Our railway depots turn steel bushes for brake rigging on CNC lathes and cannot staff those lathes at night. We invite designs for a six-axis collaborative robot arm on a movable tending cart, one cart to a lathe.

1. Supply 100 complete cells a year.
2. The arm carries 10 kg at its tool flange, gripper included. It reaches at least 1,250 mm from the shoulder axis to the centre of the last wrist.
3. Every axis turns at 100°/s or more. The arm returns to a taught point within 0.1 mm.
4. The tool flange follows ISO 9409-1-50-4-M6, so that our other grippers fit.
5. The bushes are 50 mm outside, 40 mm in the bore, 70 mm long, 0.4 kg and oily. At least 35 wait in known places. Both ends are machined, so each bush is turned end for end without a person.
6. At least 1 m² of further flat storage, high enough for standing bushes, carries 25 kg a level.
7. The cart covers at most 1,600 x 800 mm with its storage closed, arm and leads excluded. The cell weighs at most 300 kg and is moved by hand.
8. It stands unbolted on a level floor in every arm position and every kind of stop.
9. After a stop signal all axes rest within 0.7 s. If power or air fails, the arm keeps its pose and the work stays gripped. Lathe and cell stop each other.
10. It works beside people without a fence, to ISO 10218-1 and -2.
11. Supply is 230 V single-phase, 2 kW at most, and 6 bar air through a 6 mm hose.
12. Coolant mist is constant: the arm is IP54, with no cables hanging along its links.
13. Depot fitters can exchange a joint's drive with hand tools.

The maker should have machining, sheet-metal, welding, coating, moulding, printing and electronics shops, and suppliers of castings, forgings, extrusions, springs, gears, bearings and drives.

# The design

The hardest load is 10 kg at full stretch. I make the links 700 and 586 mm with 114 mm across the wrist, 1,400 mm in all. The furthest bush stands about 1,050 mm from the shoulder in plan, so the arm need not work fully stretched at the cart.

The payload asks 98 N x 1.4 m = 137 N m of the shoulder. I estimate the arm's own weight at another 125 N m, so J2 holds 262 N m. The elbow holds 98 x 0.7 = 69 N m plus about 48, or 117 N m. At the first wrist, a load centred on the flange has a lever of √(114² + 106²) = 156 mm, which makes 15 N m before the wrist's own weight. Turned straight outwards, that lever puts the load 1,442 mm from the shoulder and adds another 4 N m at J2 and J3.

**An arm beside open trays**

The gripper and its fingers stand 124 mm beyond the flange, so the arm must take bushes from above. Fixed shelves at a useful pitch would shut it out. Drawers solve that: five at a pitch of 110 mm, each sliding 470 mm to the rear. The arm can push the top one back with its fingers in a bush, and then the second lies open.

The space over the trays must stay free, so the arm goes to one side. The right tower is only 150 mm wide and the arm's foot is 190 mm, so the foot stands on a welded bracket outside the tower. Mounted upright, J1 would carry no gravity torque. I lean it 45° forward on a wedge instead, which brings the shoulder 180 x sin 45° = 127 mm ahead of its foot, towards the trays. The price is about 200 N m of gravity on J1.

The top drawer has 40 pockets in an 8 by 5 grid. Each is 51 mm across for a 50 mm bush, and its 30° lead-in, 2 mm deep, widens the catch by another 1.15 mm all round. The bushes stand on the drawer floor, and the grid only locates them.

To turn a bush round, the arm sets it in a three-jaw air chuck on the cart's side, takes it again across its outside, and puts it back other end first. The jaws open from 10 to 54 mm across. The fingers grip in the bore or across the outside. With 50 N a finger and a friction of only 0.1 on oily steel they hold 2 x 0.1 x 50 = 10 N, against a bush of 4 N.

**Six joints from three cartridges**

A return within 0.1 mm at 1,400 mm is 0.25 arc minute. A planetary gear with 3 arc minutes of backlash would move the wrist 1.2 mm, so I use hollow strain wave gears: size 32 at J1 and J2, 25 at J3, 17 at J4 to J6.

J2's 262 N m exceeds its gear's 178 N m rating, but stays under the limits of 281 N m for the cycle's mean and 459 N m for repeated peaks. J3's 117 N m stands likewise against 87, 140 and 204. Larger gears would need larger shells and add weight along the arm, so this stays open: gear life must be worked out from the cycle before release, and decides whether they are needed. At 70% efficiency J2's motor gives 262 / (120 x 0.7) = 3.1 N m of its rated 3.5, and J3's gives 1.7 of 1.75. At 120:1 the large motors run at 2,400 rpm for 120°/s. The others run at 3,000 rpm for 180°/s.

Each joint is one cartridge: gear with crossed-roller bearing, frameless motor on two thin bearings, spring-applied brake, two encoder rings and their read head. The drive board sits behind it under the cap. J2's brake holds 3.2 x 120 = 384 N m.

Motor housings and bearing carriers are turned from 6061, with each bearing seat and the pilot beside it cut in one chucking. Motor shafts are 42CrMo4, hardened and ground. Output flanges and tubes are nickel-plated C45, because seals run on them. A nitrile lip closes each seam and a foam gasket each cap.

The shells are hollow tees. Milling them from solid could not reach the inside well, and die-casting tools are hard to justify at 100 cells a year. They are sand-cast in A356 round a core, with barrel walls of 4 to 5 mm, and milled only at seats and faces. The forearm is one casting, since it bends into the elbow.

The upper arm is straight, so a drawn tube of 116 x 6 mm and a turned collar join two small castings. Its weakest section is the spigot, 103.7 mm outside and 94 inside, or 35.6 cm³. At J2's 400 N m peak that is 11 MPa. The spigots are bonded over 40 mm, and each has a 6 mm safety pin.

Supply and bus run from board to board through the hollow shafts. Grommets at board and output flange make the bundle twist along the tube and not at its plugs. On the arm itself only the gripper's short lead shows.

**Keeping it on its feet**

A bolted aluminium frame would be lighter, but weight is what holds this cell down. The cart is welded S235: 4 mm towers, 2 mm panels and 8 mm base plates under square tube. The tower's 2 mm side panel would flex under the bracket's bolts, so a 60 x 100 x 5 mm post takes the moment to the base. At 500 N m it sees 500 / 28.8 cm³ = 17 MPa.

The right feet are 502 mm from the middle and the arm stands at 670. Stretched outwards, it tips with 262 N m, plus 50 kg x 9.81 x 0.17 m = 83, plus about 40 for bracket and wedge. Some 170 kg of cart holds it with 170 x 9.81 x 0.5 = 830 N m. Stretched to the rear, the arm tips with 262 N m, and with up to about 560 in a stop. Feet under the towers, 242 mm from the middle, would hold only about 400 with a full top drawer pushed back. So the outer base plates run 70 mm past the towers to front and rear, and the feet stand at 312 mm. There the cart holds with 170 x 9.81 x 0.312 = 520 N m, and the arm's own place inside the feet adds 50 x 9.81 x 0.27 = 132. The drawer, some 22 kg, takes away 22 x 9.81 x 0.47 = 101 N m of that, which leaves about 550. A foot under 2 kN stands 22 mm outside the tower's wall and bends the plate with 44 N m, or 25 MPa.

A stop from 120°/s in 0.55 s is 3.8 rad/s². With about 34 kg m² at the shoulder that adds 130 N m, so J2 needs about 390 N m, just under its 400 peak, and with the flange turned straight outwards it needs all of that. After 0.8 s the relays cut the feeds and the brakes close. If the mains failed, the brakes alone would have to stop the arm, and that can tip the cart. So the control box carries a buffer on its face: twenty capacitors of 310 F in series, 15.5 F in all, give up to 1.7 kW through those 0.8 s, or 1.4 kJ, and lose less than 4 V. The arm starts only once they are charged. Sensors let the arm move only while four drawers are home, so that at most one hangs out behind.

**Building and servicing it**

Dowel holes are reamed after welding, and the arm's seat is ground flat. Then come coating, casters, bracket, wedge, electrics and drawers. Each cartridge is built aside and bolted by its output flange to its neighbour. The next shell slides over it and is screwed home from the cap side, and board, wires and cap follow. For service the same screws come out in reverse.

**Against the list**

- **Volume:** every process suits 100 a year. Capacity is still to be confirmed.
- **Payload and reach:** reach is met, 1,400 mm against 1,250. There 10 kg centred at the flange stays within the gears' mean and peak limits, though above the rating of the three large ones. It isn't shown for certain, as 262 of 281 N m at J2 and 1.7 of 1.75 at J3's motor rest on estimates. The links are to be weighed, and motor heat and gear life tested. The fitted gripper is for bushes, and 10 kg work needs another.
- **Speed:** met, 120°/s at the slowest axes.
- **Repeatability:** to be tested. One step of the 20-bit encoder is 0.008 mm at full reach.
- **Flange:** met, with four M6 on a 50 mm circle, a 63 mm pilot, a 31.5 mm recess and a 6 mm dowel hole.
- **Bushes:** 40 places, met. Turning round by way of the chuck is to be tested.
- **Further storage:** met, with four floors of 788 x 382 mm, 1.2 m², each laid out for 300 N and with at least 87 mm clear, under the drawer sensors, for 70 mm bushes.
- **Size and mass:** about 1,430 x 740 mm over handle, drawers and feet, and 780 mm deep with the wheels trailing to the rear, met. Mass is estimated at 245 kg, to be weighed. Casters and two handles let it be moved by hand, with a push still to be measured.
- **Standing free:** missed in some stops. Static loads hold by estimate. A ramped stop of J2 to the rear with the top drawer pushed back has no margin. As it begins, the arm's outward pull at 2.1 rad/s adds 262 / 9.81 x 2.1² x 1.28 = 150 N m, and its braking thrust at shoulder height up to 130. At worst, 18° above level, that makes 130 + √((262 + 150)² + 130²) = 562 N m against about 550, so it may tip the cart, and it is to be tested. With J3 stopping too, it is still to be worked out. A mains failure ends in the same ramp, on the buffer, which is to be tested too. On its brakes alone, as after a drive's fault, an upright arm pulls 1.28 m above the floor and may still tip the cart with 384 + 262 / 9.81 x 384 / 34 x 1.28 = 770 N m against some 550. A hard push with five full drawers out may lift two feet as well. For release, so that it can stand unbolted, it needs ballast within the 300 kg, a softer brake or a slower J2; how much is to be worked out for those stops and the push, and tested. Eight M10 threads in the base plates take floor brackets where that matters.
- **Stopping and holding:** the ramp is set to 0.55 s, but J2 has hardly any torque to spare in it. If J3 stops with it from 180°/s, the payload adds 10 x 1.4 x 0.7 x 5.7 = 56 N m and takes J2 past its peak, so 0.7 s is missed there. The controller must limit their speeds together at full stretch, and 0.7 s with full payload is to be tested. Brakes hold arm and gripper. A check valve keeps the chuck shut without air. Stops pass both ways through the lathe's socket.
- **Work without a fence:** missed at full speed, and to be tested and assessed. Contact is sensed from motor current, but from full speed the wrist still runs on for 1.4 x 2.1 x 0.55 / 2 = 0.8 m. For release, safety scanners on the cart must slow the arm before anyone comes within its reach, to a speed found by measuring contact forces, and the cycle then takes longer. Their places, their fields beside the lathe and their wiring to the control box are still to be worked out. The chuck closes 22 mm with 500 N a jaw and can crush a finger, so it needs a guard, which isn't in the model yet.
- **Supply:** 230 V and 6 bar are met. Left to give 1.9 kW for 3 s, the arm's 48 V feed alone would draw 1.9 / 0.9 = 2.1 kW at 90% efficiency. So the controller slows moves of several axes to keep that feed to 33 A, or 1.6 kW. With 0.1 kW for brakes, logic and the 24 V side the draw is 1.7 / 0.9 = 1.9 kW, which meets the 2 kW limit by estimate and is to be tested with losses.
- **IP54:** to be tested. No cable hangs along the links.
- **Joint exchange:** possible by screws. The time it takes is to be tested.

The model still lacks the safety scanners and the chuck's guard.

Two trade-offs remain. J2's brake has a margin of only 384 / 262 = 1.5, since a stronger one would jolt the cart harder. And with one drawer allowed back at a time, the arm cannot uncover the three lowest drawers from above at the front, so they serve as stock that a person moves.

design.py (build123d, millimetres) builds the pieces and their assembly, and ends with product, the parts list, where each made piece names the folder of its shop programs. Its other words: bodies: what moves as one, the first standing still; joins: how the copies of a body hold; joints: a tree, each at 0 in the pose drawn; stops: copies that meet at the end of a range; couples: gears, screws, belts and cables; order: each copy with the way it comes from, and how far; show: about six seconds of the product at work; carries: the load of its use; yearly: how many are made in a year; spec: the ratings, loads, sizes and flows of such a product; drives: what moves each axis; tools: tool points with their payload; harnesses: wires and cables with their ends, holds and runs, cut to length. Part 1 of 4:

FILE: design.py
import functools
import math
from dataclasses import dataclass, replace

from build123d import *


# ---------------------------------------------------------------- sizes of the arm
@dataclass(frozen=True)
class JointSize:
    """One size of joint. z runs along its axis, from the seam (0) to the cap; the shell's branch points along +x."""

    size: int  # of the strain wave gear
    d: float  # shell
    length: float  # seam to the top of the cap
    branch_at: float
    cap_screws: int
    cap_screw: float
    # all that the shell hides, from here on
    wall: float
    screw: float
    screws: int
    flange_t: float
    flange_pcd: float
    spigot: float
    spigot_h: float
    dish: float  # how deep the gear's output stands in the flange
    body: float  # gear and motor housing
    body_pcd: float
    gear_l: float
    out_d: float
    out_pcd: float
    out_screw: float
    wave_l: float
    journal: float  # bore of the motor's bearings
    stator_d: float
    stator_bore: float
    stator_l: float
    brake_d: float
    brake_l: float
    brake_pcd: float
    ledge_t: float
    shell_screw_l: float  # through ledge and carrier into the motor housing
    tube_d: float
    tube_bore: float
    shaft_bore: float
    shaft_seal_w: float
    tail: float  # the bearing on the output tube's tail: bore and outside
    tail_d: float
    standoff_l: float
    board_d: float
    board_pcd: float
    board_hole: float
    notch_y: float  # the ways for bus and motor leads in the board's edge
    bundle: float  # the wires through the joint

    step = property(lambda j: 360 / j.screws)
    throat = property(lambda j: j.d - 2 * j.wall + 1)
    track = property(lambda j: j.throat - 2)  # on which the seam seal's lip runs
    mouth = property(lambda j: j.track + 2 * SEAL_H)  # the seal's seat
    bearing_d = property(lambda j: j.journal + 12)
    abutment = property(lambda j: j.journal + 3.6)  # on both sides of the front bearing's inner ring
    ledge_bore = property(lambda j: j.brake_d + 2)
    brake_spigot = property(lambda j: j.bearing_d + 1)
    carrier_pcd = property(lambda j: min(j.body_pcd, j.body - CARRIER_SINK[0] - 2 * CARRIER_RIM))
    cap_pcd = property(lambda j: j.d - 4 * j.cap_screw + 1)
    board_angles = property(lambda j: (0, 180 - j.step, 180 + j.step))
    z_tube = property(lambda j: 2 - j.spigot_h)
    z_gear = property(lambda j: j.flange_t - j.dish)
    z_motor = property(lambda j: j.z_gear + j.gear_l)
    z_wave = property(lambda j: j.z_motor - 4.5 - j.wave_l)
    z_bearing = property(lambda j: j.z_motor + 0.5)
    z_stator = property(lambda j: j.z_motor + BEARING_W + 2)
    z_lead = property(lambda j: j.z_stator + j.stator_l - 6)
    z_carrier = property(lambda j: j.z_stator + j.stator_l + 3)
    z_ledge = property(lambda j: j.z_carrier + CARRIER_T)
    z_deck = property(lambda j: j.z_ledge + j.ledge_t)
    z_brake = property(lambda j: j.z_ledge + PILOT_H)
    z_head = property(lambda j: j.z_brake + j.brake_l)
    z_encoder = property(lambda j: j.z_head + AIR_GAP)
    z_tail = property(lambda j: j.z_head + HEAD_H - TAIL_W)
    z_ring = property(lambda j: j.z_head + HEAD_H + AIR_GAP)
    z_board = property(lambda j: j.z_deck + j.standoff_l)
    z_rim = property(lambda j: j.length - CAP_T)


LARGE = JointSize(size=32, d=146, length=177, branch_at=94, cap_screws=4, cap_screw=3, wall=5, screw=5, screws=8,
                  flange_t=8, flange_pcd=125, spigot=102, spigot_h=9, dish=9, body=114, body_pcd=103,
                  gear_l=57, out_d=88, out_pcd=68, out_screw=8, wave_l=18, journal=35,
                  stator_d=90, stator_bore=54, stator_l=46, brake_d=70, brake_l=20, brake_pcd=61, ledge_t=9, shell_screw_l=25,
                  tube_d=25, tube_bore=21, shaft_bore=27, shaft_seal_w=4, tail=25, tail_d=32,
                  standoff_l=30, board_d=118, board_pcd=104, board_hole=14, notch_y=20, bundle=7)
MEDIUM = JointSize(size=25, d=116, length=139, branch_at=75, cap_screws=3, cap_screw=3, wall=4.5, screw=4, screws=8,
                   flange_t=7, flange_pcd=97, spigot=78, spigot_h=10, dish=10, body=88, body_pcd=79,
                   gear_l=46, out_d=66, out_pcd=52, out_screw=6, wave_l=14, journal=30,
                   stator_d=69, stator_bore=42, stator_l=32, brake_d=64, brake_l=15, brake_pcd=56, ledge_t=7, shell_screw_l=20,
                   tube_d=22, tube_bore=18, shaft_bore=23, shaft_seal_w=4, tail=20, tail_d=27,
                   standoff_l=24, board_d=94, board_pcd=82, board_hole=12, notch_y=19, bundle=4.5)
SMALL = JointSize(size=17, d=88, length=112, branch_at=58.5, cap_screws=3, cap_screw=2.5, wall=4, screw=3, screws=6,
                  flange_t=5, flange_pcd=72, spigot=56, spigot_h=3, dish=2, body=64, body_pcd=57,
                  gear_l=28, out_d=46, out_pcd=36, out_screw=4, wave_l=9, journal=20,
                  stator_d=50, stator_bore=30, stator_l=20, brake_d=46, brake_l=12, brake_pcd=39, ledge_t=6, shell_screw_l=18,
                  tube_d=12, tube_bore=10, shaft_bore=13, shaft_seal_w=3, tail=12, tail_d=18,
                  standoff_l=22, board_d=69, board_pcd=57, board_hole=9, notch_y=15.5, bundle=4)
JOINTS = (LARGE, LARGE, MEDIUM, SMALL, SMALL, SMALL)

SHOULDER_H, UPPER_ARM, FOREARM, WRIST_OFFSET, WRIST_L, FLANGE_L = 180, 700, 586, 159, 114, 106
POSE = (9.6, -88.2, 118.4, -128.6, 47.2, 20)  # as the controller counts
LIMITS = ((-175, 175), (-265, 85), (-160, 160), (-265, 85), (-175, 175), (-175, 175))

SEAM, CAP_T, BLEND = 0.6, 5, 4
GASKET_T, GASKET_GAP, CAP_LIP = 1, 0.7, 1.2  # the cap's lip seats on the shell with the foam squeezed by 30%
CAP_WEB = 2
BEARING_W, TAIL_W, CARRIER_T, PILOT_H, SPIGOT_H, SPRING_T, BRAKE_SPIGOT_H = 7, 4, 6, 2, 3, 0.6, 1
CARRIER_SINK, CARRIER_RIM = (6.4, 3.2), 0.8  # counterbore for the carrier's M3 heads, and the least wall outside it
# The seam seal's section, and by how much its free lip stands inside the track; load and the pilots' play move the track by 0.25 at most
SEAL_H, SEAL_W, SEAL_WALL, SEAL_LIP = 2.5, 4, 0.9, 0.5
CLIP_T, CLIP_GROOVE = 1, 1.4  # groove of the front bearing's retaining ring
JOURNAL_SHORT = 0.3  # the front journal ends inside its bearing, so that the wave generator lands on the inner ring
RING_T, RING_HUB, RING_DISC, AIR_GAP, RING_SCREW = 3.6, 4, 1.2, 0.4, 2  # the motor's encoder ring; hub and disc of the output's
HEAD_H, HEAD_NOTCH, BOARD_T, SPOT = 8.8, (8, 5), 1.6, 1.5  # read head and its ways for the leads, boards, depth of spot faces
SNUG = 0.02  # play of the output tube in gear and tail bearing, of that bearing in its bonded seat, and of the encoder rings
SLIP, PILOT_PLAY, PRESS, BOND = 0.04, 0.08, 0.04, 0.06  # on the diameter: a slip fit's and a dowelled pilot's play, a press fit's grip, a bonded seat's gap
LEAD_IN, DOWEL_GRIP, DOWEL_PLAY = 0.5, 0.02, 0.02  # both of a dowel's holes are reamed: one grips it, one slips over it
GEAR_SLOT = 1  # run of the radial slot for the gear's dowel: the pilot centres the gear, and the dowel only clocks it
# The drives' sockets: series, middle of the mouth, the way it faces, and the nets pin by pin. J1 and J6 face the hollow shaft; J2, J3, J7 and J8 the branch.
# SAFE_48V feeds gates and brake; FUSED_48V leaves for a thinner bus; SCREEN is the CAN pair's
POWER_PINS, SIGNAL_PINS, SENSOR_PINS, TOOL_PINS = ("GND", "+48V"), ("SAFE_48V", "CANH", "SCREEN", "CANL"), ("MOTOR_NTC", "GND"), ("+48V", "GND", "CANH", "CANL")
SOCKETS = {
    32: {"J1": ("XT60 male", -27, 0, 0, POWER_PINS), "J2": ("XT60 female", 29, LARGE.notch_y, 0, POWER_PINS), "J3": ("MR60", 29, -LARGE.notch_y, 0, "UVW"),
         "J6": ("Micro-Fit", 0, 28, -90, SIGNAL_PINS), "J7": ("Micro-Fit", 27, 5, 0, SIGNAL_PINS), "J8": ("JST SH", 38, -5, 0, SENSOR_PINS)},
    25: {"J1": ("Micro-Fit", -29, 0, 0, ("FUSED_48V", "GND", "CANH", "SAFE_48V", "FUSED_48V", "GND", "CANL", "SCREEN")), "J2": ("XT60 male", 19, 21, 0, POWER_PINS),
         "J3": ("MR30", 23, -MEDIUM.notch_y, 0, "UVW"), "J7": ("Micro-Fit", 26.5, 7, 0, SIGNAL_PINS), "J8": ("JST SH", 25, -31, 0, SENSOR_PINS)},
    17: {"J1": ("Micro-Fit", -18.5, 0, 0, ("+48V", "GND", "CANH", "SAFE_48V", "+48V", "GND", "CANL", "FUSED_48V")),
         "J2": ("Micro-Fit", 13, SMALL.notch_y, 0, ("+48V", "GND", "CANH", "SAFE_48V", "+48V", "GND", "CANL", "SCREEN")), "J3": ("Micro-Fit", 13, -SMALL.notch_y, 0, "UVW")},
}
PEG_HOLE, PEG_BACK, PEGS = 3, 4.6, {3: (0,), 4: (0,), 8: (-2.35, 2.35)}  # Molex Micro-Fit 3.0 right-angle headers, by their poles
RIM_MOUTH = 8  # of the encoder's and the brake's sockets, from the board's edge
LEAD_SLOT = 10  # for the motor's leads
# A block on the shoulder drives' bridge takes its heat to the cap, between an insulating pad and a soft one that the cap squeezes by a fifth
HEAT_BLOCK, HEAT_AT, BRIDGE_PAD_T, CAP_PAD_T = (20, 25), (-20, -25), 0.4, 2.5
HEAT_BLOCK_H = LARGE.length - CAP_WEB - 0.8 * CAP_PAD_T - BRIDGE_PAD_T - BOARD_T - LARGE.z_board

BASE_D, BASE_RIM, BASE_FLARE, BASE_PCD, BASE_SEAT, BASE_POCKET, BASE_SPLAY = 190, 8, 75, 170, 14, 16, 35
BASE_DOWEL, BASE_SLOT = (8 + DOWEL_PLAY, 10), 2  # a reamed hole and a slot locate the foot
BASE_H = SHOULDER_H - LARGE.branch_at
BASE_ROOM, SOCKET_Z, SOCKET_PCD, SOCKET_PLATE_T = 146, 30, 132, 3
SHOULDER_BRANCH, ARM_BRANCH, ELBOW_BRANCH = 91, 106, 75
WRIST_BRANCH = WRIST_L - SMALL.branch_at
TUBE_D, COLLAR_L, ELBOW_NECK = 116, 28, 110
TUBE_WALL, TUBE_SEAT, TUBE_GAP, TUBE_PIN, SPIGOT_BORE = 6, 40, 0.3, 6, 94  # spigots bonded in a jig, each with a safety pin
COLLAR_D, COLLAR_T, COLLAR_GROOVE = 141, 10, (139.8, 3, 7)  # the flange under the cover
COLLAR_SEAT = replace(LARGE, flange_pcd=128, screws=12)  # its screws stand outside the tube
COVER_CONE = 12
COVER_BORE, COVER_PLAY = COLLAR_D + 1.4, 0.2  # room for the skirt to bow between its catches, and their end play in the groove
CATCHES, CATCH_ARC, CATCH_GRIP, CATCH_LAND = 3, 8, 0.4, 1
SADDLE, SADDLE_RECESS, SADDLE_AT = (82, 32, 3), (54, 12, 0.6), (72, 355)  # pads on the upper arm for the user's cable clips
TUBE_L = UPPER_ARM - ARM_BRANCH - COLLAR_L - ELBOW_BRANCH
TUBE_SPIGOT = TUBE_D - 2 * TUBE_WALL - TUBE_GAP
FOREARM_D, BEND_RUN = (85, 90), 64  # at the wrist and at the elbow; where the bend starts
ELBOW_STEP = SHOULDER_BRANCH + LARGE.branch_at - MEDIUM.branch_at - WRIST_OFFSET + WRIST_BRANCH  # between the seams of J3 and J4

TOOL_L = FLANGE_L - SMALL.branch_at
TOOL_D, TOOL_RING = 76, 10
ISO_PILOT, ISO_PILOT_H, ISO_RECESS, ISO_PCD = 63, 6, 31.5, 50  # ISO 9409-1-50-4-M6
TOOL_ROOM, TOOL_BOARD_D, TOOL_BOARD_PCD, TOOL_PORT_Z, TOOL_STANDOFF = 35, 52, 42, 20, 5
PORT_RIM, PORT_SINK, PORT_L, SOCKET_NOSE = 3, 2, 10, 11
SOCKET_PINS = ("+24V", "GND", "RS485A", "RS485B", "DI0", "DI1", "DO0", "DO1")
BUTTON_AT, SOCKET_AT = 140, 320  # round the tool flange
PORTS = {BUTTON_AT: 12, SOCKET_AT: 16}  # their threads

ADAPTER_D, ADAPTER_T, LUG_W, LUG_T, LUG_H, LUG_SCREW_Z = 70, 6, 14, 5, 13, 7.5
GRIPPER, GLAND_Z, GLAND_L = (55, 29, 86), 35, 7
JAW_X, JAW_L, JAW_H = 13.5, 13, 4
JAW_OPEN, JAW_SHUT, JAW_RACK = -7, 13, (-14, 6)  # a jaw's stroke from where it stands: the fingers open from 16 to 56
FINGER_L, FINGER_W, FINGER_H, FINGER_FOOT, FINGER_T = 16.5, 16, 28, 4, 8
FINGER_PAD = (20, 10, 1)  # nitrile on both faces, for oily work
FINGER_HOLES = ((3.8, -4), (3.8, 4))

# ---------------------------------------------------------------- sizes of the cart
HALF_W, HALF_D, TOP = 550, 290, 1010
LEFT_IN, RIGHT_IN = -425, 400  # the towers' inner faces
MIDDLE = (LEFT_IN + RIGHT_IN) / 2
CASTER_H, CASTER_IN, CASTER_PLATE, CASTER_HOLES, CASTER_T = 102, 48, 90, 70, 4
CASTER_OUT = 22  # to front and rear the feet stand this far outside the towers, against tipping
PLATE_T, WALL_T, SHEET_T = 8, 4, 2
EDGE_BREAK = 0.3  # on the cut edges that a hand meets: milled on plates that can be screwed down, brushed on the other blanks
DECK = CASTER_H + PLATE_T
EAVE = TOP - WALL_T
BASE_PLATES = {"left": (-HALF_W, -383), "middle": (-240, 172), "right": (312, HALF_W)}
ANCHOR_X, ANCHOR_Y = (-403, 340), (-220, -170, 170, 220)  # M10 threads for the site's floor brackets or machine dock
RAIL, RAIL_WALL, SPAN = 30, 3, RIGHT_IN - LEFT_IN
RAIL_L = SPAN - 2
PANEL_Z, PANEL_H, PANEL_FLANGE = 141, 302, 25
FLOOR_D = 2 * (HALF_D - PANEL_FLANGE - 1)
CLEAT, CLEAT_X, CLEAT_SCREWS, CLEAT_SCREW_Z = (90, 45), (-487, 461), 60, 30
RETURN = 75  # of the left tower's posts
TOP_SCREW_Y, TIE_BAR = 246, (50, 5)
LEFT_MID, RIGHT_MID = (LEFT_IN - HALF_W) / 2, (RIGHT_IN + HALF_W) / 2
DOOR_TOP, DOOR_FLANGE, DOOR_GAP = 780, 25, 2
DOOR_MID = (DOOR_TOP + DECK) / 2
HINGE_IN, HINGE_Z, HINGE_SCREWS, HINGE_SCREW_Y = 12, (DOOR_MID - 258, DOOR_MID + 258), 36, 7
LOCK_Y, LOCK_Z, LOCK_L, CAM_L, CAM_T = 47, (165, 728), 18, 45, 4
LOCK_FLATS = 20  # the usual quarter-turn cut-out, 22.5 with four flats
KEEPER = (15, 40, 30)
PANEL_HOLE = 22.5  # IEC 60947-5-1
BUTTON_X, BUTTON_Z, SPARE_HOLES, LAMP_Y = 461, (830, 730), ((474, 930), (534, 930)), -95
HANDLE_Y, HANDLE_Z, HANDLE_OUT, HANDLE_T, HANDLE_SCREWS = 200, 892, 72, 10, 170

DRAWERS, DRAWER_PITCH, DRAWER_Z, DRAWER_Y, DRAWER_D, DRAWER_TRAVEL = 5, 110, 958, -180, 392, 470
DRAWER_H, DRAWER_SIDE, DRAWER_NOSE, DRAWER_LEDGE = 37, 42, 54, 30
SLIDE_T, SLIDE_H, SLIDE_Y, SLIDE_UP, SLIDE_SCREW_Y = 12.7, 46, (-282, 298), 17, 260
SLIDE_STAGE, SLIDE_TAB = DRAWER_TRAVEL / 2, 2  # middle member and runner each go half the way, up to a tab
SHIM = 1  # under each rail, picked from 0 to 2 at fitting: it takes up the welded span and the coat
RUNNER_Y = (SLIDE_Y[0] + 2 * SLIDE_TAB, DRAWER_Y + DRAWER_D / 2)
RUNNER_SCREW_Y, SIDE_HOLE_Y = (-243, -175, -107, -5), (-213, -137)
DRAWER_W = SPAN - 2 * (SLIDE_T + SHIM)
LEVELS = [DRAWER_Z - k * DRAWER_PITCH for k in range(DRAWERS)]
TRAY, GRID_NOTCH = (788, 382), (14, 170)
RIVETS = (764, 356)
PERF_D, PERF_PITCH, PERF_COUNT = 5, 25, (30, 14)
GRID_PITCH, GRID_COUNT, GRID_POST, GRID_POSTS = (90, 64), (8, 5), 19, (725, 275)
SLEEVE_D, SLEEVE_BORE, SLEEVE_L, EMPTY_COLUMNS = 50, 40, 70, 3
POCKET_D, POCKET_LEAD, POCKET_SLOPE = SLEEVE_D + 1, 2, 30  # depth and angle of the pockets' lead-in
# A flag under each drawer passes the middle of a sensor's face only in the last millimetre of each way
FLAG, FLAG_Y, FLAG_LAP, SENSOR_GAP = (12, 12, 4), -290, 1, 1
SENSOR_Y = {"front": FLAG_Y - FLAG[1] / 2 + FLAG_LAP, "rear": FLAG_Y + DRAWER_TRAVEL + FLAG[1] / 2 - FLAG_LAP}
SENSOR_DOWN, SENSOR_OUT, SENSOR_SCREW_Y, SENSOR_LEAD_Y = 14, 25, 23, 37

ARM_X, BRACKET_Y, BRACKET_W, BRACKET_OUT, BRACKET_H, BRACKET_T = 670, 150, 224, 240, 205, 10
CHEEKS, CHEEK_TIP, CHEEK_FOOT = 200, 60, 55
BRACKET_Z = TOP - BRACKET_T - BRACKET_H / 2
BRACKET_BOLTS, WEDGE_BOLTS = (148, 150), (130, 130)
POST, POST_WALL, PAD_W, PAD_T = (60, 100), 5, 200, 12
BRACE, BRACE_Z = (HALF_W - SHEET_T - PAD_T - POST[0] - RIGHT_IN - WALL_T, 80), 985  # ties the post's head to the tower
POST_L = TOP - BRACKET_T - DECK
CABLE_HOLE, CABLE_Y, CABLE_Z, ARM_CABLE_D = 32, 224, 890, 10  # the arm cable's way
WEDGE_W, WEDGE_TOE, WEDGE_RUN, WEDGE_FOOT, TILT = 190, 47, 197, (228, 214), 45
OCTAGON, OCTAGON_T, OCTAGON_UP = 260, 11.5, 173
PLUG_HOLE = 70
CHUCK_Y, CHUCK_Z, CHUCK_BRACKET = -189, 898, (42, 144, 190)
CHUCK_BRACKET_HOLES = (160, 100)
CHUCK_D, CHUCK_L, CHUCK_PCD, CHUCK_TRAVEL = 118, 76, 90, 22
CHUCK_JAW, CHUCK_NOSE, CHUCK_JAW_HOLES = (52, 16, 24), 5, (21, 43)
CONTROLLER, CONTROLLER_AT, CONTROLLER_SCREWS = (44.5, 180, 245), (-130, 320), (150, 265)
BUFFER = (66, 170, 140)  # on the control box's face: 5 by 4 capacitors, 33 across and 62 long
VALVE_AT, CHECK_VALVE_AT, REGULATOR_AT, AIR_SCREWS = (-110, 660), (-110, 750), (20, 260), 36
RESISTOR, RESISTOR_AT = (20, 130, 40), (-175, 148)
INLET_X, MAINS_Z, AIR_Z, CORD_D = 440, 335, 260, 6.3  # in the right tower's back
LINK_X, LINK_Z, SOCKET_HOLE, VENT_Z, VENT = 465, {"machine": 670, "pendant": 560}, 20.3, (200, 930), (70, 6)  # sockets and vents there

PITCH = {2: 0.4, 2.5: 0.45, 3: 0.5, 4: 0.7, 5: 0.8, 6: 1, 8: 1.25, 10: 1.5, 12: 1, 16: 1.5, 20: 1.5, 22: 1.5}
CLEAR = {2.5: 2.9, 3: 3.4, 4: 4.5, 5: 5.5, 6: 6.6, 8: 9, 10: 11}
HEAD = {2.5: 4.5, 3: 5.5, 4: 7, 5: 8.5, 6: 10, 8: 13, 10: 16}
UP, DOWN = (Align.CENTER, Align.CENTER, Align.MIN), (Align.CENTER, Align.CENTER, Align.MAX)
CUT = Mode.SUBTRACT
FLIP = Rot(180, 0, 0)


# ---------------------------------------------------------------- the chain of axes
def branch_end(j, length):
    """The end face of a shell's branch, with z pointing out of it."""
    return Pos(length, 0, j.branch_at) * Rot(0, 90, 0)


SLOPE = Location((ARM_X, WEDGE_TOE, TOP + BRACKET_T), (TILT, 0, 0))
MOUNT = SLOPE * Pos(0, OCTAGON_UP, OCTAGON_T)
ELBOW_FACE = Pos(FOREARM, 0, -ELBOW_STEP) * Rot(0, 180, 0)  # in the forearm
WRIST_FACE = branch_end(SMALL, WRIST_BRANCH)
# Each joint has two frames at its seam: SHELL turns with its housing, OUTPUT with its output flange.
SHELL, OUTPUT = [None] * 6, [None] * 6
OUTPUT[0] = MOUNT * Pos(0, 0, BASE_H) * Rot(0, 0, -90)
SHELL[0] = OUTPUT[0] * Rot(0, 0, POSE[0])
OUTPUT[1] = SHELL[0] * branch_end(LARGE, SHOULDER_BRANCH)
SHELL[1] = OUTPUT[1] * Rot(0, 0, POSE[1] - 90)
SHELL[2] = SHELL[1] * Pos(UPPER_ARM, 0, LARGE.branch_at - MEDIUM.branch_at) * Rot(0, 0, 180)
OUTPUT[2] = SHELL[2] * Rot(0, 0, 180 + POSE[2])
SHELL[3] = OUTPUT[2] * ELBOW_FACE.inverse()
OUTPUT[3] = SHELL[3] * Rot(0, 0, -90 - POSE[3])
SHELL[4] = OUTPUT[3] * WRIST_FACE.inverse()
OUTPUT[4] = SHELL[4] * Rot(0, 0, 180 - POSE[4])
SHELL[5] = OUTPUT[4] * WRIST_FACE.inverse()
OUTPUT[5] = SHELL[5] * Rot(0, 0, -POSE[5])
TOOL = OUTPUT[5] * Pos(0, 0, -TOOL_L) * FLIP
COLLAR = SHELL[1] * branch_end(LARGE, ARM_BRANCH)
TUBE = COLLAR * Pos(0, 0, COLLAR_L)
CHUCK = Pos(HALF_W + CHUCK_BRACKET[0] + PLATE_T, CHUCK_Y, CHUCK_Z) * Rot(0, 90, 0) * Rot(0, 0, 180)


# ---------------------------------------------------------------- features
def circle_of(pcd, count, z=0, start=0):
    """Places evenly spaced on a pitch circle."""
    return [Rot(0, 0, start + 360 * k / count) * Pos(pcd / 2, 0, z) for k in range(count)]


def corners(size, z=0):
    return [Pos(sx * size[0] / 2, sy * size[1] / 2, z) for sx in (-1, 1) for sy in (-1, 1)]


def flipped(places):
    return [place * FLIP for place in places]


def half_section(profile):
    """(radius, z) round a profile of (diameter, z) or (diameter, z, chamfer)."""
    points, out = [Vector(p[0] / 2, p[1]) for p in profile], []
    for k, (point, given) in enumerate(zip(points, profile)):
        sides = (points[k - 1], points[(k + 1) % len(points)])
        out += [point + (side - point).normalized() * given[2] for side in sides] if len(given) > 2 else [point]
    return [(round(p.X, 4), round(p.Y, 4)) for p in out]


def turned(profile, at=Location(), mode=Mode.ADD, arc=360):
    """Revolves a profile about the z axis of at."""
    with BuildSketch(Plane(at * Plane.XZ.location)) as section:
        Polygon(*half_section(profile), align=None)
    revolve(section.sketch.faces(), Axis.Z.located(at), arc, mode=mode)


def ring(d, bore, z0, z1, mode=Mode.ADD):
    turned([(bore, z0), (d, z0), (d, z1), (bore, z1)], mode=mode)


def block(x, y, z, mode=Mode.ADD):
    """A box between limits; a single number is a width about the middle."""
    spans = [s if isinstance(s, tuple) else (-s / 2, s / 2) for s in (x, y, z)]
    with Locations(tuple(sum(s) / 2 for s in spans)):
        Box(*(abs(b - a) for a, b in spans), mode=mode)


def drilled(places, d, depth):
    """Holes down the -z of each place; at a thread's diameter, tapped through."""
    with Locations(*places):
        Cylinder(d / 2, depth, align=DOWN, mode=CUT)


def tapped(places, d, depth):
    """Blind threads, with the core hole running on."""
    drilled(places, d, depth)
    drilled(places, d - PITCH[d], depth + 2 * PITCH[d])


def countersunk(places, d, depth):
    """Holes for ISO 10642 screws."""
    drilled(places, CLEAR[d], depth)
    with Locations(*places):
        Cone(d / 2, 1.12 * d, 0.62 * d, align=DOWN, mode=CUT)


def folded(plane, outside, t, width):
    """Sheet along its outer face, each bend to the left with an inside radius of t; width runs along the plane's normal."""
    with BuildSketch(plane) as section:
        with BuildLine():
            FilletPolyline(*outside, radius=2 * t)
            offset(amount=t, side=Side.LEFT)
        make_face()
    extrude(section.sketch, width, dir=plane.z_dir)


def break_edges(sheet, t, size):
    """Chamfers both rims of every cut that a sheet of that thickness has so far; size 0 leaves it as cut."""
    if size:
        cuts = [face for face in sheet.faces() if any(abs(e.length - t) < 0.01 for e in face.edges())]
        chamfer([e for face in cuts for e in face.edges() if abs(e.length - t) > 0.01], size)


def stock_length(most):
    """The longest standard screw up to that length."""
    return max(n for n in (5, 6, 8, 10, 12, 14, 16, 20, 25, 30, 35, 40, 45, 50, 55) if n <= most)


# ---------------------------------------------------------------- standard parts
@functools.cache
def make_screw(standard, d, length):
    with BuildPart() as screw:
        Cylinder(d / 2, length, align=DOWN)
        if standard == "ISO4762":
            top, key = d, 0.8 * d
            Cylinder(HEAD[d] / 2, top, align=UP)
        elif standard == "ISO7380":
            top, key = 0.55 * d, 0.6 * d
            turned([(0, 0), (1.9 * d, 0), (1.9 * d, 0.08 * d), (1.6 * d, 0.28 * d), (0.8 * d, top), (0, top)])
        elif standard == "ISO4026":
            top, key = 0, 0.45 * d
        else:
            top, key = 0, 0.6 * d
            Cone(d / 2, 1.12 * d, 0.62 * d, align=DOWN)
        with BuildSketch(Plane.XY.offset(top)):
            RegularPolygon(key / 2, 6, major_radius=False)
        extrude(amount=-0.45 * d, mode=CUT)
    return screw.part


@functools.cache
def make_dowel(d, length):
    with BuildPart() as pin:
        turned([(0, 0), (d, 0, d / 10), (d, length, d / 10), (0, length)])
    return pin.part


@functools.cache
def make_plain_ring(d, bore, length):
    """Bushes, spacers, magnet rings and rotors."""
    with BuildPart() as part:
        ring(d, bore, 0, length)
    return part.part


@functools.cache
def make_nut(d, flats, height):
    with BuildPart() as nut:
        with BuildSketch():
            RegularPolygon(flats / 2, 6, major_radius=False)
            Circle(d / 2, mode=CUT)
        extrude(amount=height)
    return nut.part


@functools.cache
def make_standoff(length, stud):
    """Hexagon spacer M3, stud below and thread above."""
    with BuildPart() as spacer:
        with BuildSketch():
            RegularPolygon(2.5, 6, major_radius=False)
        extrude(amount=length)
        Cylinder(1.5, stud, align=DOWN)
        drilled([Pos(0, 0, length)], 3, min(7, length - 0.8))
    return spacer.part


def make_rivet(d, grip):
    with BuildPart() as rivet:
        turned([(0, 0.6 * d), (d, 0.45 * d), (1.75 * d, 0), (d, 0), (d, -grip), (1.75 * d, -grip), (d, -grip - 0.45 * d), (0, -grip - 0.6 * d)])
    return rivet.part


def make_bearing_ring(bore, d, width, outer):
    seat, race, rib = d if outer else bore, bore + (d - bore) / 3 - (0.1 if outer else 0.2), (d - bore) / 4
    side = round(width / 4) - 0.02 * outer
    with BuildPart() as part:
        turned([(seat, 0, 0.3), (race, 0), (race, side), (race + rib, side), (race + rib, width - side), (race, width - side), (race, width), (seat, width, 0.3)])
    return part.part


def make_retaining_ring(j):
    with BuildPart() as clip:
        ring(j.bearing_d + CLIP_GROOVE, j.bearing_d - 3, SLIP - CLIP_T, 0)
        block((0, j.bearing_d), 6, 2 * CLIP_T, CUT)
    return clip.part


def seam_seal_profile(j):
    """Round the inside from the back to the lip's front edge, then round the groove and the outside."""
    lip, wall, web = j.track - 2 * SEAL_LIP, j.mouth - 2 * SEAL_WALL, SEAL_W - 1
    return [(j.track + 0.6, SEAL_W), (j.track + 0.6, web), (lip, 0.9), (lip + 0.6, 0.5), (lip + 1.5, 0.5), (j.track + 2.4, web), (wall, web), (wall, 0), (j.mouth - BOND, 0), (j.mouth - BOND, SEAL_W)]


def make_seam_seal(j):
    """Bonded into the shell against a shoulder; its greased lip points outward and is stretched over the output flange."""
    with BuildPart() as seal:
        turned(seam_seal_profile(j))
    return seal.part


def make_shaft_seal(j):
    """Pressed into the wave generator up to the motor shaft; its lip faces the grease and runs on the output tube."""
    d, w = j.journal - 2, j.shaft_seal_w
    with BuildPart() as seal:
        turned([(d - 1.6, -w), (d + PRESS, -w), (d + PRESS, 0, 0.3), (j.tube_d + 1, 0), (j.tube_d - 0.6, 0.8 - w), (j.tube_d + 0.8, 0.5 - w), (j.tube_d + 2.4, -1), (d - 1.6, -1)])
    return seal.part


# ---------------------------------------------------------------- the joint cartridge
def body_screws(j, z):
    return circle_of(j.body_pcd, j.screws, z, j.step / 2)


def body_dowel(j, z):
    """Clocks gear, motor housing, carrier and shell, opposite the motor's leads."""
    return Pos(-j.body_pcd / 2, 0, z)


def carrier_screws(j, z):
    return circle_of(j.carrier_pcd, 2, z, j.step)


def flange_screws(j, z):
    return circle_of(j.flange_pcd, j.screws, z, j.step / 2)


def cap_screws(j, z):
    return circle_of(j.cap_pcd, j.cap_screws, z, 180 / j.cap_screws)


def board_screws(j, z):
    return [Rot(0, 0, angle) * Pos(j.board_pcd / 2, 0, z) for angle in j.board_angles]


def output_seat(j, face, depth, hole=drilled):
    """What an output flange is bolted to: pilot bore, ring of threads and dowel hole."""
    turned([(0, 0), (j.spigot + 2 * LEAD_IN, 0), (j.spigot, -LEAD_IN), (j.spigot, -depth), (0, -depth)], face, CUT)
    hole([face * place for place in flange_screws(j, 0)], j.screw, depth)
    drilled([face * Pos(j.flange_pcd / 2, 0)], j.screw - DOWEL_GRIP, j.screw + 2)


def output_flange_profile(j):
    """Dished into the next link, to make room for the gear's cup; a long spigot is relieved beyond its pilot. The rim is the seal's track, with a long lead-in for the lip."""
    t, pilot = j.flange_t, j.spigot - PILOT_PLAY
    nose = [(pilot - 1, -j.spigot_h, LEAD_IN), (pilot - 1, -SPIGOT_H - 1), (pilot, -SPIGOT_H)] if j.spigot_h > SPIGOT_H else [(pilot, -SPIGOT_H, LEAD_IN)]
    return [(j.tube_bore, -j.spigot_h, 0.3), *nose, (pilot, 0), (j.track, 0, 0.3), (j.track, t - 1.7), (j.track - 1.6, t),
            (j.out_d + 1, t, LEAD_IN), (j.out_d + 1, j.z_gear), (j.tube_d, j.z_gear, 0.3), (j.tube_d, j.z_tube), (j.tube_bore, j.z_tube)]


def make_output_flange(j):
    with BuildPart() as flange:
        turned(output_flange_profile(j))
        drilled(flange_screws(j, j.flange_t), CLEAR[j.screw], j.flange_t)
        drilled(circle_of(j.out_pcd, j.screws, j.z_gear), CLEAR[j.out_screw], j.z_gear + j.spigot_h)
        drilled([Pos(j.flange_pcd / 2, 0, j.flange_t)], j.screw + DOWEL_PLAY, j.flange_t)
    return flange.part


def output_tube_profile(j):
    """Bonded into the flange, and drawn out with it. It centres the gear's output, is the shaft seal's track, runs in the tail bearing and carries the absolute ring,
    on a smaller seat, so that the set screws' marks pass bearing and seal."""
    seat, end = j.tail - 0.2 - SNUG, j.z_ring + RING_HUB
    neck = [(j.tube_d - SNUG, j.z_tail - 4), (j.tail - SNUG, j.z_tail - 1)] if j.tail < j.tube_d else []
    return [(j.tube_bore, j.z_tube), (j.tube_d - SNUG, j.z_tube, 0.3), *neck, (j.tail - SNUG, j.z_ring - 0.1), (seat, j.z_ring), (seat, end, 0.2), (j.tube_bore, end)]


def make_output_tube(j):
    with BuildPart() as tube:
        turned(output_tube_profile(j))
    return tube.part


def make_gear_output(j):
    """Flexspline cup with the inner ring of the crossed-roller bearing."""
    z, floor = j.flange_t, j.z_gear + 2.25 * j.out_screw + 1
    with BuildPart() as cup:
        turned([(j.tube_d, j.z_gear, 0.3), (j.out_d, j.z_gear, LEAD_IN), (j.out_d, z + 5), (j.out_d + 4, z + 5), (j.out_d + 4, z + 11), (j.out_d, z + 11),
                (j.out_d, j.z_motor - 4), (j.out_d - 4, j.z_motor - 4), (j.out_d - 4, floor), (j.tube_d, floor)])
        drilled(flipped(circle_of(j.out_pcd, j.screws, j.z_gear)), j.out_screw, 2.25 * j.out_screw)
    return cup.part


def make_wave_generator(j):
    """Its bore runs on past the motor shaft's end, through a hub, as the shaft seal's seat. The hub's back end holds the front bearing against the shaft's collar."""
    bore, nose, back = j.journal - 2, -j.shaft_seal_w - LEAD_IN, j.z_bearing - j.z_wave
    with BuildPart() as cam:
        turned([(bore, nose, LEAD_IN), (bore + 8, nose, LEAD_IN), (bore + 8, 0), (j.out_d - 4.1, 0), (j.out_d - 4.1, j.wave_l),
                (j.abutment, j.wave_l), (j.abutment, back), (bore, back, LEAD_IN)])
    return cam.part


def make_gear_case(j):
    """Circular spline with the outer ring of the crossed-roller bearing."""
    z, bore, top = j.flange_t, j.out_d + 0.1, j.z_motor
    with BuildPart() as case:
        turned([(bore, z + 1), (j.body, z + 1, LEAD_IN), (j.body, top, LEAD_IN), (j.out_d + 2, top), (j.out_d + 2, top - 2.5), (bore, top - 2.5),
                (bore, z + 11.05), (bore + 4, z + 11.05), (bore + 4, z + 4.95), (bore, z + 4.95)])
        drilled(body_screws(j, top), CLEAR[j.screw], j.gear_l)
        drilled(body_screws(j, top - gear_grip(j)), HEAD[j.screw] + 0.3, j.gear_l)
        drilled([body_dowel(j, top)], j.screw - DOWEL_GRIP, j.screw + 2)
    return case.part


def gear_screw(j):
    return stock_length(j.gear_l - j.dish + j.screw - 1)


def gear_grip(j):
    return gear_screw(j) - 2 * j.screw


def motor_housing_profile(j):
    """The front bearing lies between a shoulder and a retaining ring, and takes the wave generator's thrust both ways."""
    z, top, pilot = j.z_motor, j.z_carrier, j.out_d + 2 - SLIP
    fins = [(j.body - 2 * deep, (z + top) / 2 + at + dz) for at in (-6, -2, 2) for deep, dz in ((0, 0), (1, 0), (1, 2), (0, 2))]
    groove = [(j.bearing_d + CLIP_GROOVE * deep, j.z_bearing - CLIP_T * far) for deep, far in ((0, 0), (1, 0), (1, 1), (0, 1))]
    return [(j.bearing_d, z - PILOT_H, 0.3), (pilot, z - PILOT_H, LEAD_IN), (pilot, z), (j.body, z, LEAD_IN), *fins, (j.body, top, LEAD_IN), (j.stator_d, top, LEAD_IN),
            (j.stator_d, j.z_stator), (j.bearing_d - 3, j.z_stator), (j.bearing_d - 3, j.z_bearing + BEARING_W), (j.bearing_d, j.z_bearing + BEARING_W), *groove]


def make_motor_housing(j):
    with BuildPart() as housing:
        turned(motor_housing_profile(j))
        tapped(flipped(body_screws(j, j.z_motor)) + body_screws(j, j.z_carrier), j.screw, 2.4 * j.screw + 1)
        tapped(carrier_screws(j, j.z_carrier), 3, 7.5)
        drilled([body_dowel(j, j.z_carrier)], j.screw - DOWEL_GRIP, j.screw + 2)
        with BuildSketch(Plane(body_dowel(j, j.z_motor))):
            SlotCenterToCenter(GEAR_SLOT, j.screw + DOWEL_PLAY)
        extrude(amount=j.screw + 2, mode=CUT)
        block((0, j.body), LEAD_SLOT, (j.z_lead - LEAD_SLOT / 2, j.z_carrier), CUT)  # open, so that the stator goes in with its leads
    return housing.part


def make_lead_grommet(j):
    with BuildPart() as grommet:
        block((j.stator_d / 2 + 0.5, j.body / 2), LEAD_SLOT, (j.z_lead - LEAD_SLOT / 2, j.z_carrier))
        drilled([facing("+X", j.body / 2, 0, j.z_lead)], LEAD_SLOT - 2, j.body / 2)
    return grommet.part


def bearing_carrier_profile(j):
    z, seat = j.z_carrier - PILOT_H, j.z_carrier - PILOT_H + BEARING_W + SPRING_T
    return [(j.bearing_d, z, LEAD_IN), (j.stator_d - PILOT_PLAY, z, LEAD_IN), (j.stator_d - PILOT_PLAY, j.z_carrier), (j.body, j.z_carrier), (j.body, j.z_ledge),
            (j.ledge_bore - PILOT_PLAY, j.z_ledge), (j.ledge_bore - PILOT_PLAY, j.z_brake, LEAD_IN), (j.brake_spigot - SLIP, j.z_brake),
            (j.brake_spigot - SLIP, j.z_brake + BRAKE_SPIGOT_H, 0.3), (j.bearing_d - 3, j.z_brake + BRAKE_SPIGOT_H), (j.bearing_d - 3, seat), (j.bearing_d, seat)]


def make_bearing_carrier(j):
    with BuildPart() as carrier:
        turned(bearing_carrier_profile(j))
        drilled(body_screws(j, j.z_ledge), CLEAR[j.screw], CARRIER_T)
        drilled([body_dowel(j, j.z_ledge)], j.screw + DOWEL_PLAY, CARRIER_T)
        drilled(carrier_screws(j, j.z_ledge), CLEAR[3], CARRIER_T)
        drilled(carrier_screws(j, j.z_ledge), *CARRIER_SINK)
        drilled(circle_of(j.brake_pcd, 3, j.z_brake, 60), j.cap_screw, CARRIER_T + 2 * PILOT_H)
    return carrier.part


def motor_shaft_seats(j):
    """(diameter, from, to): wave generator, front bearing, collar, rotor, rear bearing, brake hub, encoder ring."""
    b = j.journal
    sizes = (b - 2 + PRESS, b + 0.01, j.abutment, b + 2 - BOND, b + 0.01, b - 2 + PRESS, b - 3 - SNUG)
    steps = (j.z_wave, j.z_bearing + JOURNAL_SHORT, j.z_bearing + BEARING_W, j.z_stator + 2, j.z_carrier - PILOT_H, j.z_brake + 1, j.z_encoder, j.z_encoder + RING_T)
    return list(zip(sizes, steps, steps[1:]))


def motor_shaft_profile(j):
    seats, points = motor_shaft_seats(j), []
    for k, (d, z0, z1) in enumerate(seats):
        points += [(d, z0, 0.3) if k < 2 else (d, z0), (d, z1, 0.3) if k > 2 else (d, z1)]
    return [(j.shaft_bore, seats[0][1], 0.3), *points, (j.shaft_bore, seats[-1][2], 0.3)]


def make_motor_shaft(j):
    with BuildPart() as shaft:
        turned(motor_shaft_profile(j))
    return shaft.part


def make_stator(j):
    """Laminated stack between its potted end turns."""
    with BuildPart() as stator:
        turned([(j.stator_bore + 2, 0), (j.stator_d - BOND, 0, LEAD_IN), (j.stator_d - BOND, j.stator_l, LEAD_IN), (j.stator_bore + 2, j.stator_l),
                (j.stator_bore, j.stator_l - 3), (j.stator_bore, 3)])
    return stator.part


def make_brake_body(j):
    """Magnet, springs, armature and pressure plate. A recess centres it on the carrier; its leads leave its back along the axis."""
    hub, disc, recess = j.journal + 5, j.brake_pcd - 7, BRAKE_SPIGOT_H + 0.2
    with BuildPart() as brake:
        turned([(hub, recess), (j.brake_spigot, recess), (j.brake_spigot, 0), (j.brake_d, 0), (j.brake_d, j.brake_l), (hub, j.brake_l),
                (hub, 4.7), (disc, 4.7), (disc, 2.3), (hub, 2.3)])
        drilled(circle_of(j.brake_pcd, 3, j.brake_l, 60), CLEAR[j.cap_screw], j.brake_l)
        drilled(circle_of(j.brake_pcd, 3, j.brake_l, 60), HEAD[j.cap_screw] + 0.4, 4)
        drilled(circle_of(j.brake_pcd, 3, j.brake_l), 2.5, 7)
    return brake.part


def make_brake_disc(j):
    with BuildPart() as disc:
        ring(j.journal + 4, j.journal - 2, 1, j.brake_l - 1)
        ring(j.brake_pcd - 8, j.journal, 2.5, 4.5)
    return disc.part


def make_read_head(j):
    """A housing on three feet that reads the motor's ring below it and the output's above it. The tail bearing in it centres it on the tube before its screws are tightened.
    Its own leads and the brake's rise in its two notches, inside the diameter that the shell's ledge slides over."""
    under, seat = RING_T + 2 * AIR_GAP, j.tail_d + SNUG
    with BuildPart() as head:
        turned([(j.tail_d - 1.6, under), (j.brake_d, under), (j.brake_d, HEAD_H, LEAD_IN), (seat, HEAD_H, 0.3), (seat, HEAD_H - TAIL_W), (j.tail_d - 1.6, HEAD_H - TAIL_W)])
        with Locations(*circle_of(j.brake_pcd, 3)):
            Cylinder(2.9, under, align=UP)
        with BuildSketch():
            with Locations(*circle_of(j.brake_d, 2, 0, 90)):
                RectangleRounded(2 * HEAD_NOTCH[1], HEAD_NOTCH[0], 1)
        extrude(amount=HEAD_H, mode=CUT)
        drilled(circle_of(j.brake_pcd, 3, HEAD_H), CLEAR[2.5], HEAD_H)
        drilled(circle_of(j.brake_pcd, 3, HEAD_H), HEAD[2.5] + 0.5, 2.6)
    return head.part


def ring_screws(seat, length, z):
    """Two set screws at a right angle, their tips on that diameter."""
    return [Rot(0, 0, angle) * facing("+X", (seat - SNUG) / 2 + length, 0, z) for angle in (180, 270)]


def motor_ring_screws(j, z=0, length=5):
    return ring_screws(j.journal - 3, length, z + RING_T / 2)


def output_ring_screws(j, z=0, length=3):
    return ring_screws(j.tail - 0.2, length, z + RING_DISC + 0.1 + RING_SCREW / 2)


def make_motor_ring(j):
    """Steel hub with the magnetic track on its back face."""
    with BuildPart() as hub:
        ring(j.journal + 12, j.journal - 3, 0, RING_T)
        drilled(motor_ring_screws(j, length=8), RING_SCREW, 9)
    return hub.part


def make_output_ring(j):
    """Steel hub with the magnetic track under its disc."""
    with BuildPart() as hub:
        turned([(j.tail - 0.2, 0), (j.tail + 18, 0), (j.tail + 18, RING_DISC), (j.tail + 7, RING_DISC), (j.tail + 7, RING_HUB), (j.tail - 0.2, RING_HUB)])
        drilled(output_ring_screws(j, length=4), RING_SCREW, 5)
    return hub.part


def make_grommet(j):
    """Split plug that grips the wires where they enter the output tube."""
    with BuildPart() as grommet:
        turned([(j.bundle, -2), (j.tube_bore + 4, -2), (j.tube_bore + 4, 0), (j.tube_bore + 0.2, 0), (j.tube_bore + 0.2, 5, 0.5), (j.bundle, 5)])
    return grommet.part


def make_board_grommet(j):
    """Grips the wires in the drive board's hole, so that their twist ends short of the plug; its mouth flares for their bend."""
    hole, top = j.board_hole, BOARD_T + 1
    with BuildPart() as grommet:
        turned([(j.bundle, -3), (j.bundle + 4, -3, 0.5), (j.bundle + 4, 0), (hole + 0.2, 0), (hole + 0.2, BOARD_T), (hole + 3, BOARD_T), (hole + 3, top),
                (hole - 1, top), (j.bundle + 1, 0.8), (j.bundle, -0.5)])
    return grommet.part


def make_drive_board(j):
    r = j.board_d / 2
    pegs = [Pos(x, y) * Rot(0, 0, angle) * Pos(-PEG_BACK, aside) for series, x, y, angle, pins in SOCKETS[j.size].values() if series == "Micro-Fit" for aside in PEGS[len(pins)]]
    with BuildPart() as board:
        with BuildSketch():
            Circle(r)
            Circle(j.board_hole / 2, mode=CUT)
            with Locations((r, j.notch_y), (r, -j.notch_y)):  # ways for the bus and the motor's leads
                SlotOverall(22, 11, mode=CUT)
            with Locations((0, r), (0, -r)):  # ways for the encoder's and the brake's leads
                Circle(4, mode=CUT)
            with Locations(*board_screws(j, 0)):
                Circle(1.6, mode=CUT)
            with Locations(*pegs):
                Circle(PEG_HOLE / 2, mode=CUT)
        extrude(amount=BOARD_T)
    return board.part


def make_heat_block(height=HEAT_BLOCK_H):
    """At their own thickness, also the pads on its two ends."""
    with BuildPart() as bar:
        Box(*HEAT_BLOCK, height, align=UP)
    return bar.part


# ---------------------------------------------------------------- the arm's skin
def cap_profile(j):
    recess, lip = j.cap_pcd - 7, j.d - 2 * CAP_LIP
    return [(0, CAP_T - CAP_WEB), (recess, CAP_T - CAP_WEB), (recess, GASKET_GAP), (lip, GASKET_GAP), (lip, 0), (j.d, 0), (j.d, CAP_T, 1), (0, CAP_T)]


def make_cap(j):
    with BuildPart() as cap:
        turned(cap_profile(j))
        countersunk(cap_screws(j, CAP_T), j.cap_screw, CAP_T)
    return cap.part


def make_gasket(j):
    with BuildPart() as gasket:
        ring(j.d - 2 * CAP_LIP - 0.6, j.cap_pcd - 7, 0, GASKET_T)
        drilled(cap_screws(j, GASKET_T), CLEAR[j.cap_screw], GASKET_T)
    return gasket.part


@functools.cache
def tee_skin(j, branch):
    """Barrel and branch, blended; branch: (diameter, distance from the axis) along it."""
    with BuildPart() as skin:
        with Locations(Pos(0, 0, SEAM) * Rot(0, 0, 180)):
            Cylinder(j.d / 2, j.z_rim - SEAM, align=UP)
        turned([(0, 0), *branch, (0, branch[-1][1])], branch_end(j, 0))
        fillet(skin.edges().filter_by(GeomType.BSPLINE), BLEND - (j is MEDIUM))
    return skin.part


@functools.cache
def tee_room(j, branch):
    """The cored room in a shell, round the ledge that carries the cartridge and the bosses for the cap"""
    with BuildPart() as ledge:
        ring(j.d - 2, j.ledge_bore, j.z_ledge - SPOT, j.z_deck + SPOT)
        block((j.body / 2 + 2.5, j.d), j.d, (0, j.length), CUT)  # the wires' way into the branch
    with BuildPart() as room:
        with Locations(Pos(0, 0, SEAM) * Rot(0, 0, 180)):
            Cylinder(j.d / 2 - j.wall, j.z_rim - SEAM, align=UP)
        turned([(0, 0), *branch, (0, branch[-1][1])], branch_end(j, 0))
        add(ledge.part, mode=CUT)
        for boss in cap_screws(j, j.z_rim):
            turned([(0, 0), (3 * j.cap_screw, 0), (3 * j.cap_screw, -13, 3), (0, -13)], boss, CUT)
    return room.part


def shell_seats(j):
    """The machined faces of a shell: the seal's seat, both sides of the ledge with its dowel hole, and the threads for board and cap."""
    turned([(0, SEAM), (j.mouth + 2 * LEAD_IN, SEAM), (j.mouth, SEAM + LEAD_IN), (j.mouth, SEAM + SEAL_W), (j.throat, SEAM + SEAL_W), (j.throat, j.flange_t + 1), (0, j.flange_t + 1)], mode=CUT)
    turned([(0, j.z_ledge), (j.ledge_bore + 2 * LEAD_IN, j.z_ledge), (j.ledge_bore, j.z_ledge + LEAD_IN), (0, j.z_ledge + LEAD_IN)], mode=CUT)
    ring(j.body + 1, 0, j.z_ledge - SPOT, j.z_ledge, CUT)
    ring(j.body + 1, 0, j.z_deck, j.z_deck + SPOT, CUT)
    drilled(body_screws(j, j.z_deck), CLEAR[j.screw], j.ledge_t)
    drilled([body_dowel(j, j.z_deck)], j.screw + DOWEL_PLAY, j.ledge_t)
    drilled(board_screws(j, j.z_deck), 3, j.ledge_t)
    tapped(cap_screws(j, j.z_rim), j.cap_screw, 6.5)


def seat_depth(screw):
    return 2 * screw + 1


def flanged_branch(j, length):
    """Outside and inside of a branch that ends in a bolting face."""
    return ((j.d - 4, 0), (j.d, length)), ((j.d - 4 - 2 * j.wall, 0), (j.d - 1 - 2 * j.wall, length - seat_depth(j.screw)))


SHOULDER_TEE = flanged_branch(LARGE, SHOULDER_BRANCH)
UPPER_ARM_TEE = flanged_branch(LARGE, ARM_BRANCH)
WRIST_TEE = flanged_branch(SMALL, WRIST_BRANCH)

ELBOW_TEE = (((ELBOW_NECK, 0), (ELBOW_NECK, ELBOW_BRANCH - 12), (TUBE_D, ELBOW_BRANCH), (TUBE_SPIGOT, ELBOW_BRANCH), (TUBE_SPIGOT, ELBOW_BRANCH + TUBE_SEAT, LEAD_IN)),
             ((ELBOW_NECK - 10, 0), (ELBOW_NECK - 10, ELBOW_BRANCH - 15), (SPIGOT_BORE, ELBOW_BRANCH - 3), (SPIGOT_BORE, ELBOW_BRANCH + TUBE_SEAT)))
FOREARM_TEE = tuple(((FOREARM_D[0] - less, 0), (FOREARM_D[1] - less, FOREARM - BEND_RUN)) for less in (0, 2 * SMALL.wall))


def make_joint_shell(j, tee, length, seat=None):
    with BuildPart() as shell:
        add(tee_skin(j, tee[0]))
        add(tee_room(j, tee[1]), mode=CUT)
        shell_seats(j)
        output_seat(seat or j, branch_end(j, length), seat_depth(j.screw))
    return shell.part


def make_shoulder_shell():
    return make_joint_shell(LARGE, SHOULDER_TEE, SHOULDER_BRANCH)


def make_wrist_shell():
    return make_joint_shell(SMALL, WRIST_TEE, WRIST_BRANCH)


def make_upper_arm_shell():
    return make_joint_shell(LARGE, UPPER_ARM_TEE, ARM_BRANCH, COLLAR_SEAT)


def make_elbow_shell():
    with BuildPart() as shell:
        add(tee_skin(MEDIUM, ELBOW_TEE[0]))
        add(tee_room(MEDIUM, ELBOW_TEE[1]), mode=CUT)
        shell_seats(MEDIUM)
        drilled([Pos(ELBOW_BRANCH + TUBE_SEAT / 2, 0, MEDIUM.branch_at - TUBE_D / 2) * FLIP], TUBE_PIN + TUBE_GAP, 14)
    return shell.part


@functools.cache
def elbow_bend(wall):
    """The forearm's quarter bend, from its tube to the elbow's seam: round sections fanned about the throat."""
    r0, r1, z0, z1 = FOREARM_D[1] / 2, MEDIUM.d / 2, SMALL.branch_at, -ELBOW_STEP
    with BuildPart() as bend:
        for k in range(9):
            s, c = math.sin(k * math.pi / 16), math.cos(k * math.pi / 16)
            throat = Vector(FOREARM - BEND_RUN + (BEND_RUN - r1) * s, 0, z1 + (z0 - r0 - z1) * c)
            back = Vector(FOREARM - BEND_RUN + (BEND_RUN + r1) * s, 0, z1 + (z0 + r0 - z1) * c)
            across = back - throat
            with BuildSketch(Plane((throat + back) / 2, x_dir=-across, z_dir=(across.Z, 0, -across.X))):
                Circle(across.length / 2 - wall)
        loft()
    return bend.part


@functools.cache
def forearm_room():
    with BuildPart() as room:
        add(elbow_bend(SMALL.wall))
        split(bisect_by=Plane.XY.offset(seat_depth(MEDIUM.screw) - ELBOW_STEP))
        add(tee_room(SMALL, FOREARM_TEE[1]))
    return room.part


def make_forearm():
    with BuildPart() as arm:
        add(tee_skin(SMALL, FOREARM_TEE[0]))
        add(elbow_bend(0))
        add(forearm_room(), mode=CUT)
        shell_seats(SMALL)
        output_seat(MEDIUM, ELBOW_FACE, seat_depth(MEDIUM.screw))
    return arm.part


def collar_profile():
    top, pilot, (groove, z0, z1) = COLLAR_L + TUBE_SEAT, COLLAR_SEAT.spigot - PILOT_PLAY, COLLAR_GROOVE
    return [(SPIGOT_BORE, -SPIGOT_H, 1), (pilot, -SPIGOT_H, LEAD_IN), (pilot, 0), (COLLAR_D, 0), (COLLAR_D, z0), (groove, z0), (groove, z1), (COLLAR_D, z1), (COLLAR_D, COLLAR_T, 1),
            (TUBE_D, COLLAR_T), (TUBE_D, COLLAR_L), (TUBE_SPIGOT, COLLAR_L), (TUBE_SPIGOT, top, 1), (SPIGOT_BORE, top, 2)]


def make_collar():
    with BuildPart() as collar:
        turned(collar_profile())
        drilled(flange_screws(COLLAR_SEAT, COLLAR_T), CLEAR[COLLAR_SEAT.screw], COLLAR_T)
        drilled([Pos(COLLAR_SEAT.flange_pcd / 2, 0, COLLAR_T)], COLLAR_SEAT.screw + DOWEL_PLAY, COLLAR_T)
        drilled([Pos(TUBE_D / 2, 0, COLLAR_L + TUBE_SEAT / 2) * Rot(0, 90, 0)], TUBE_PIN + TUBE_GAP, 14)
    return collar.part
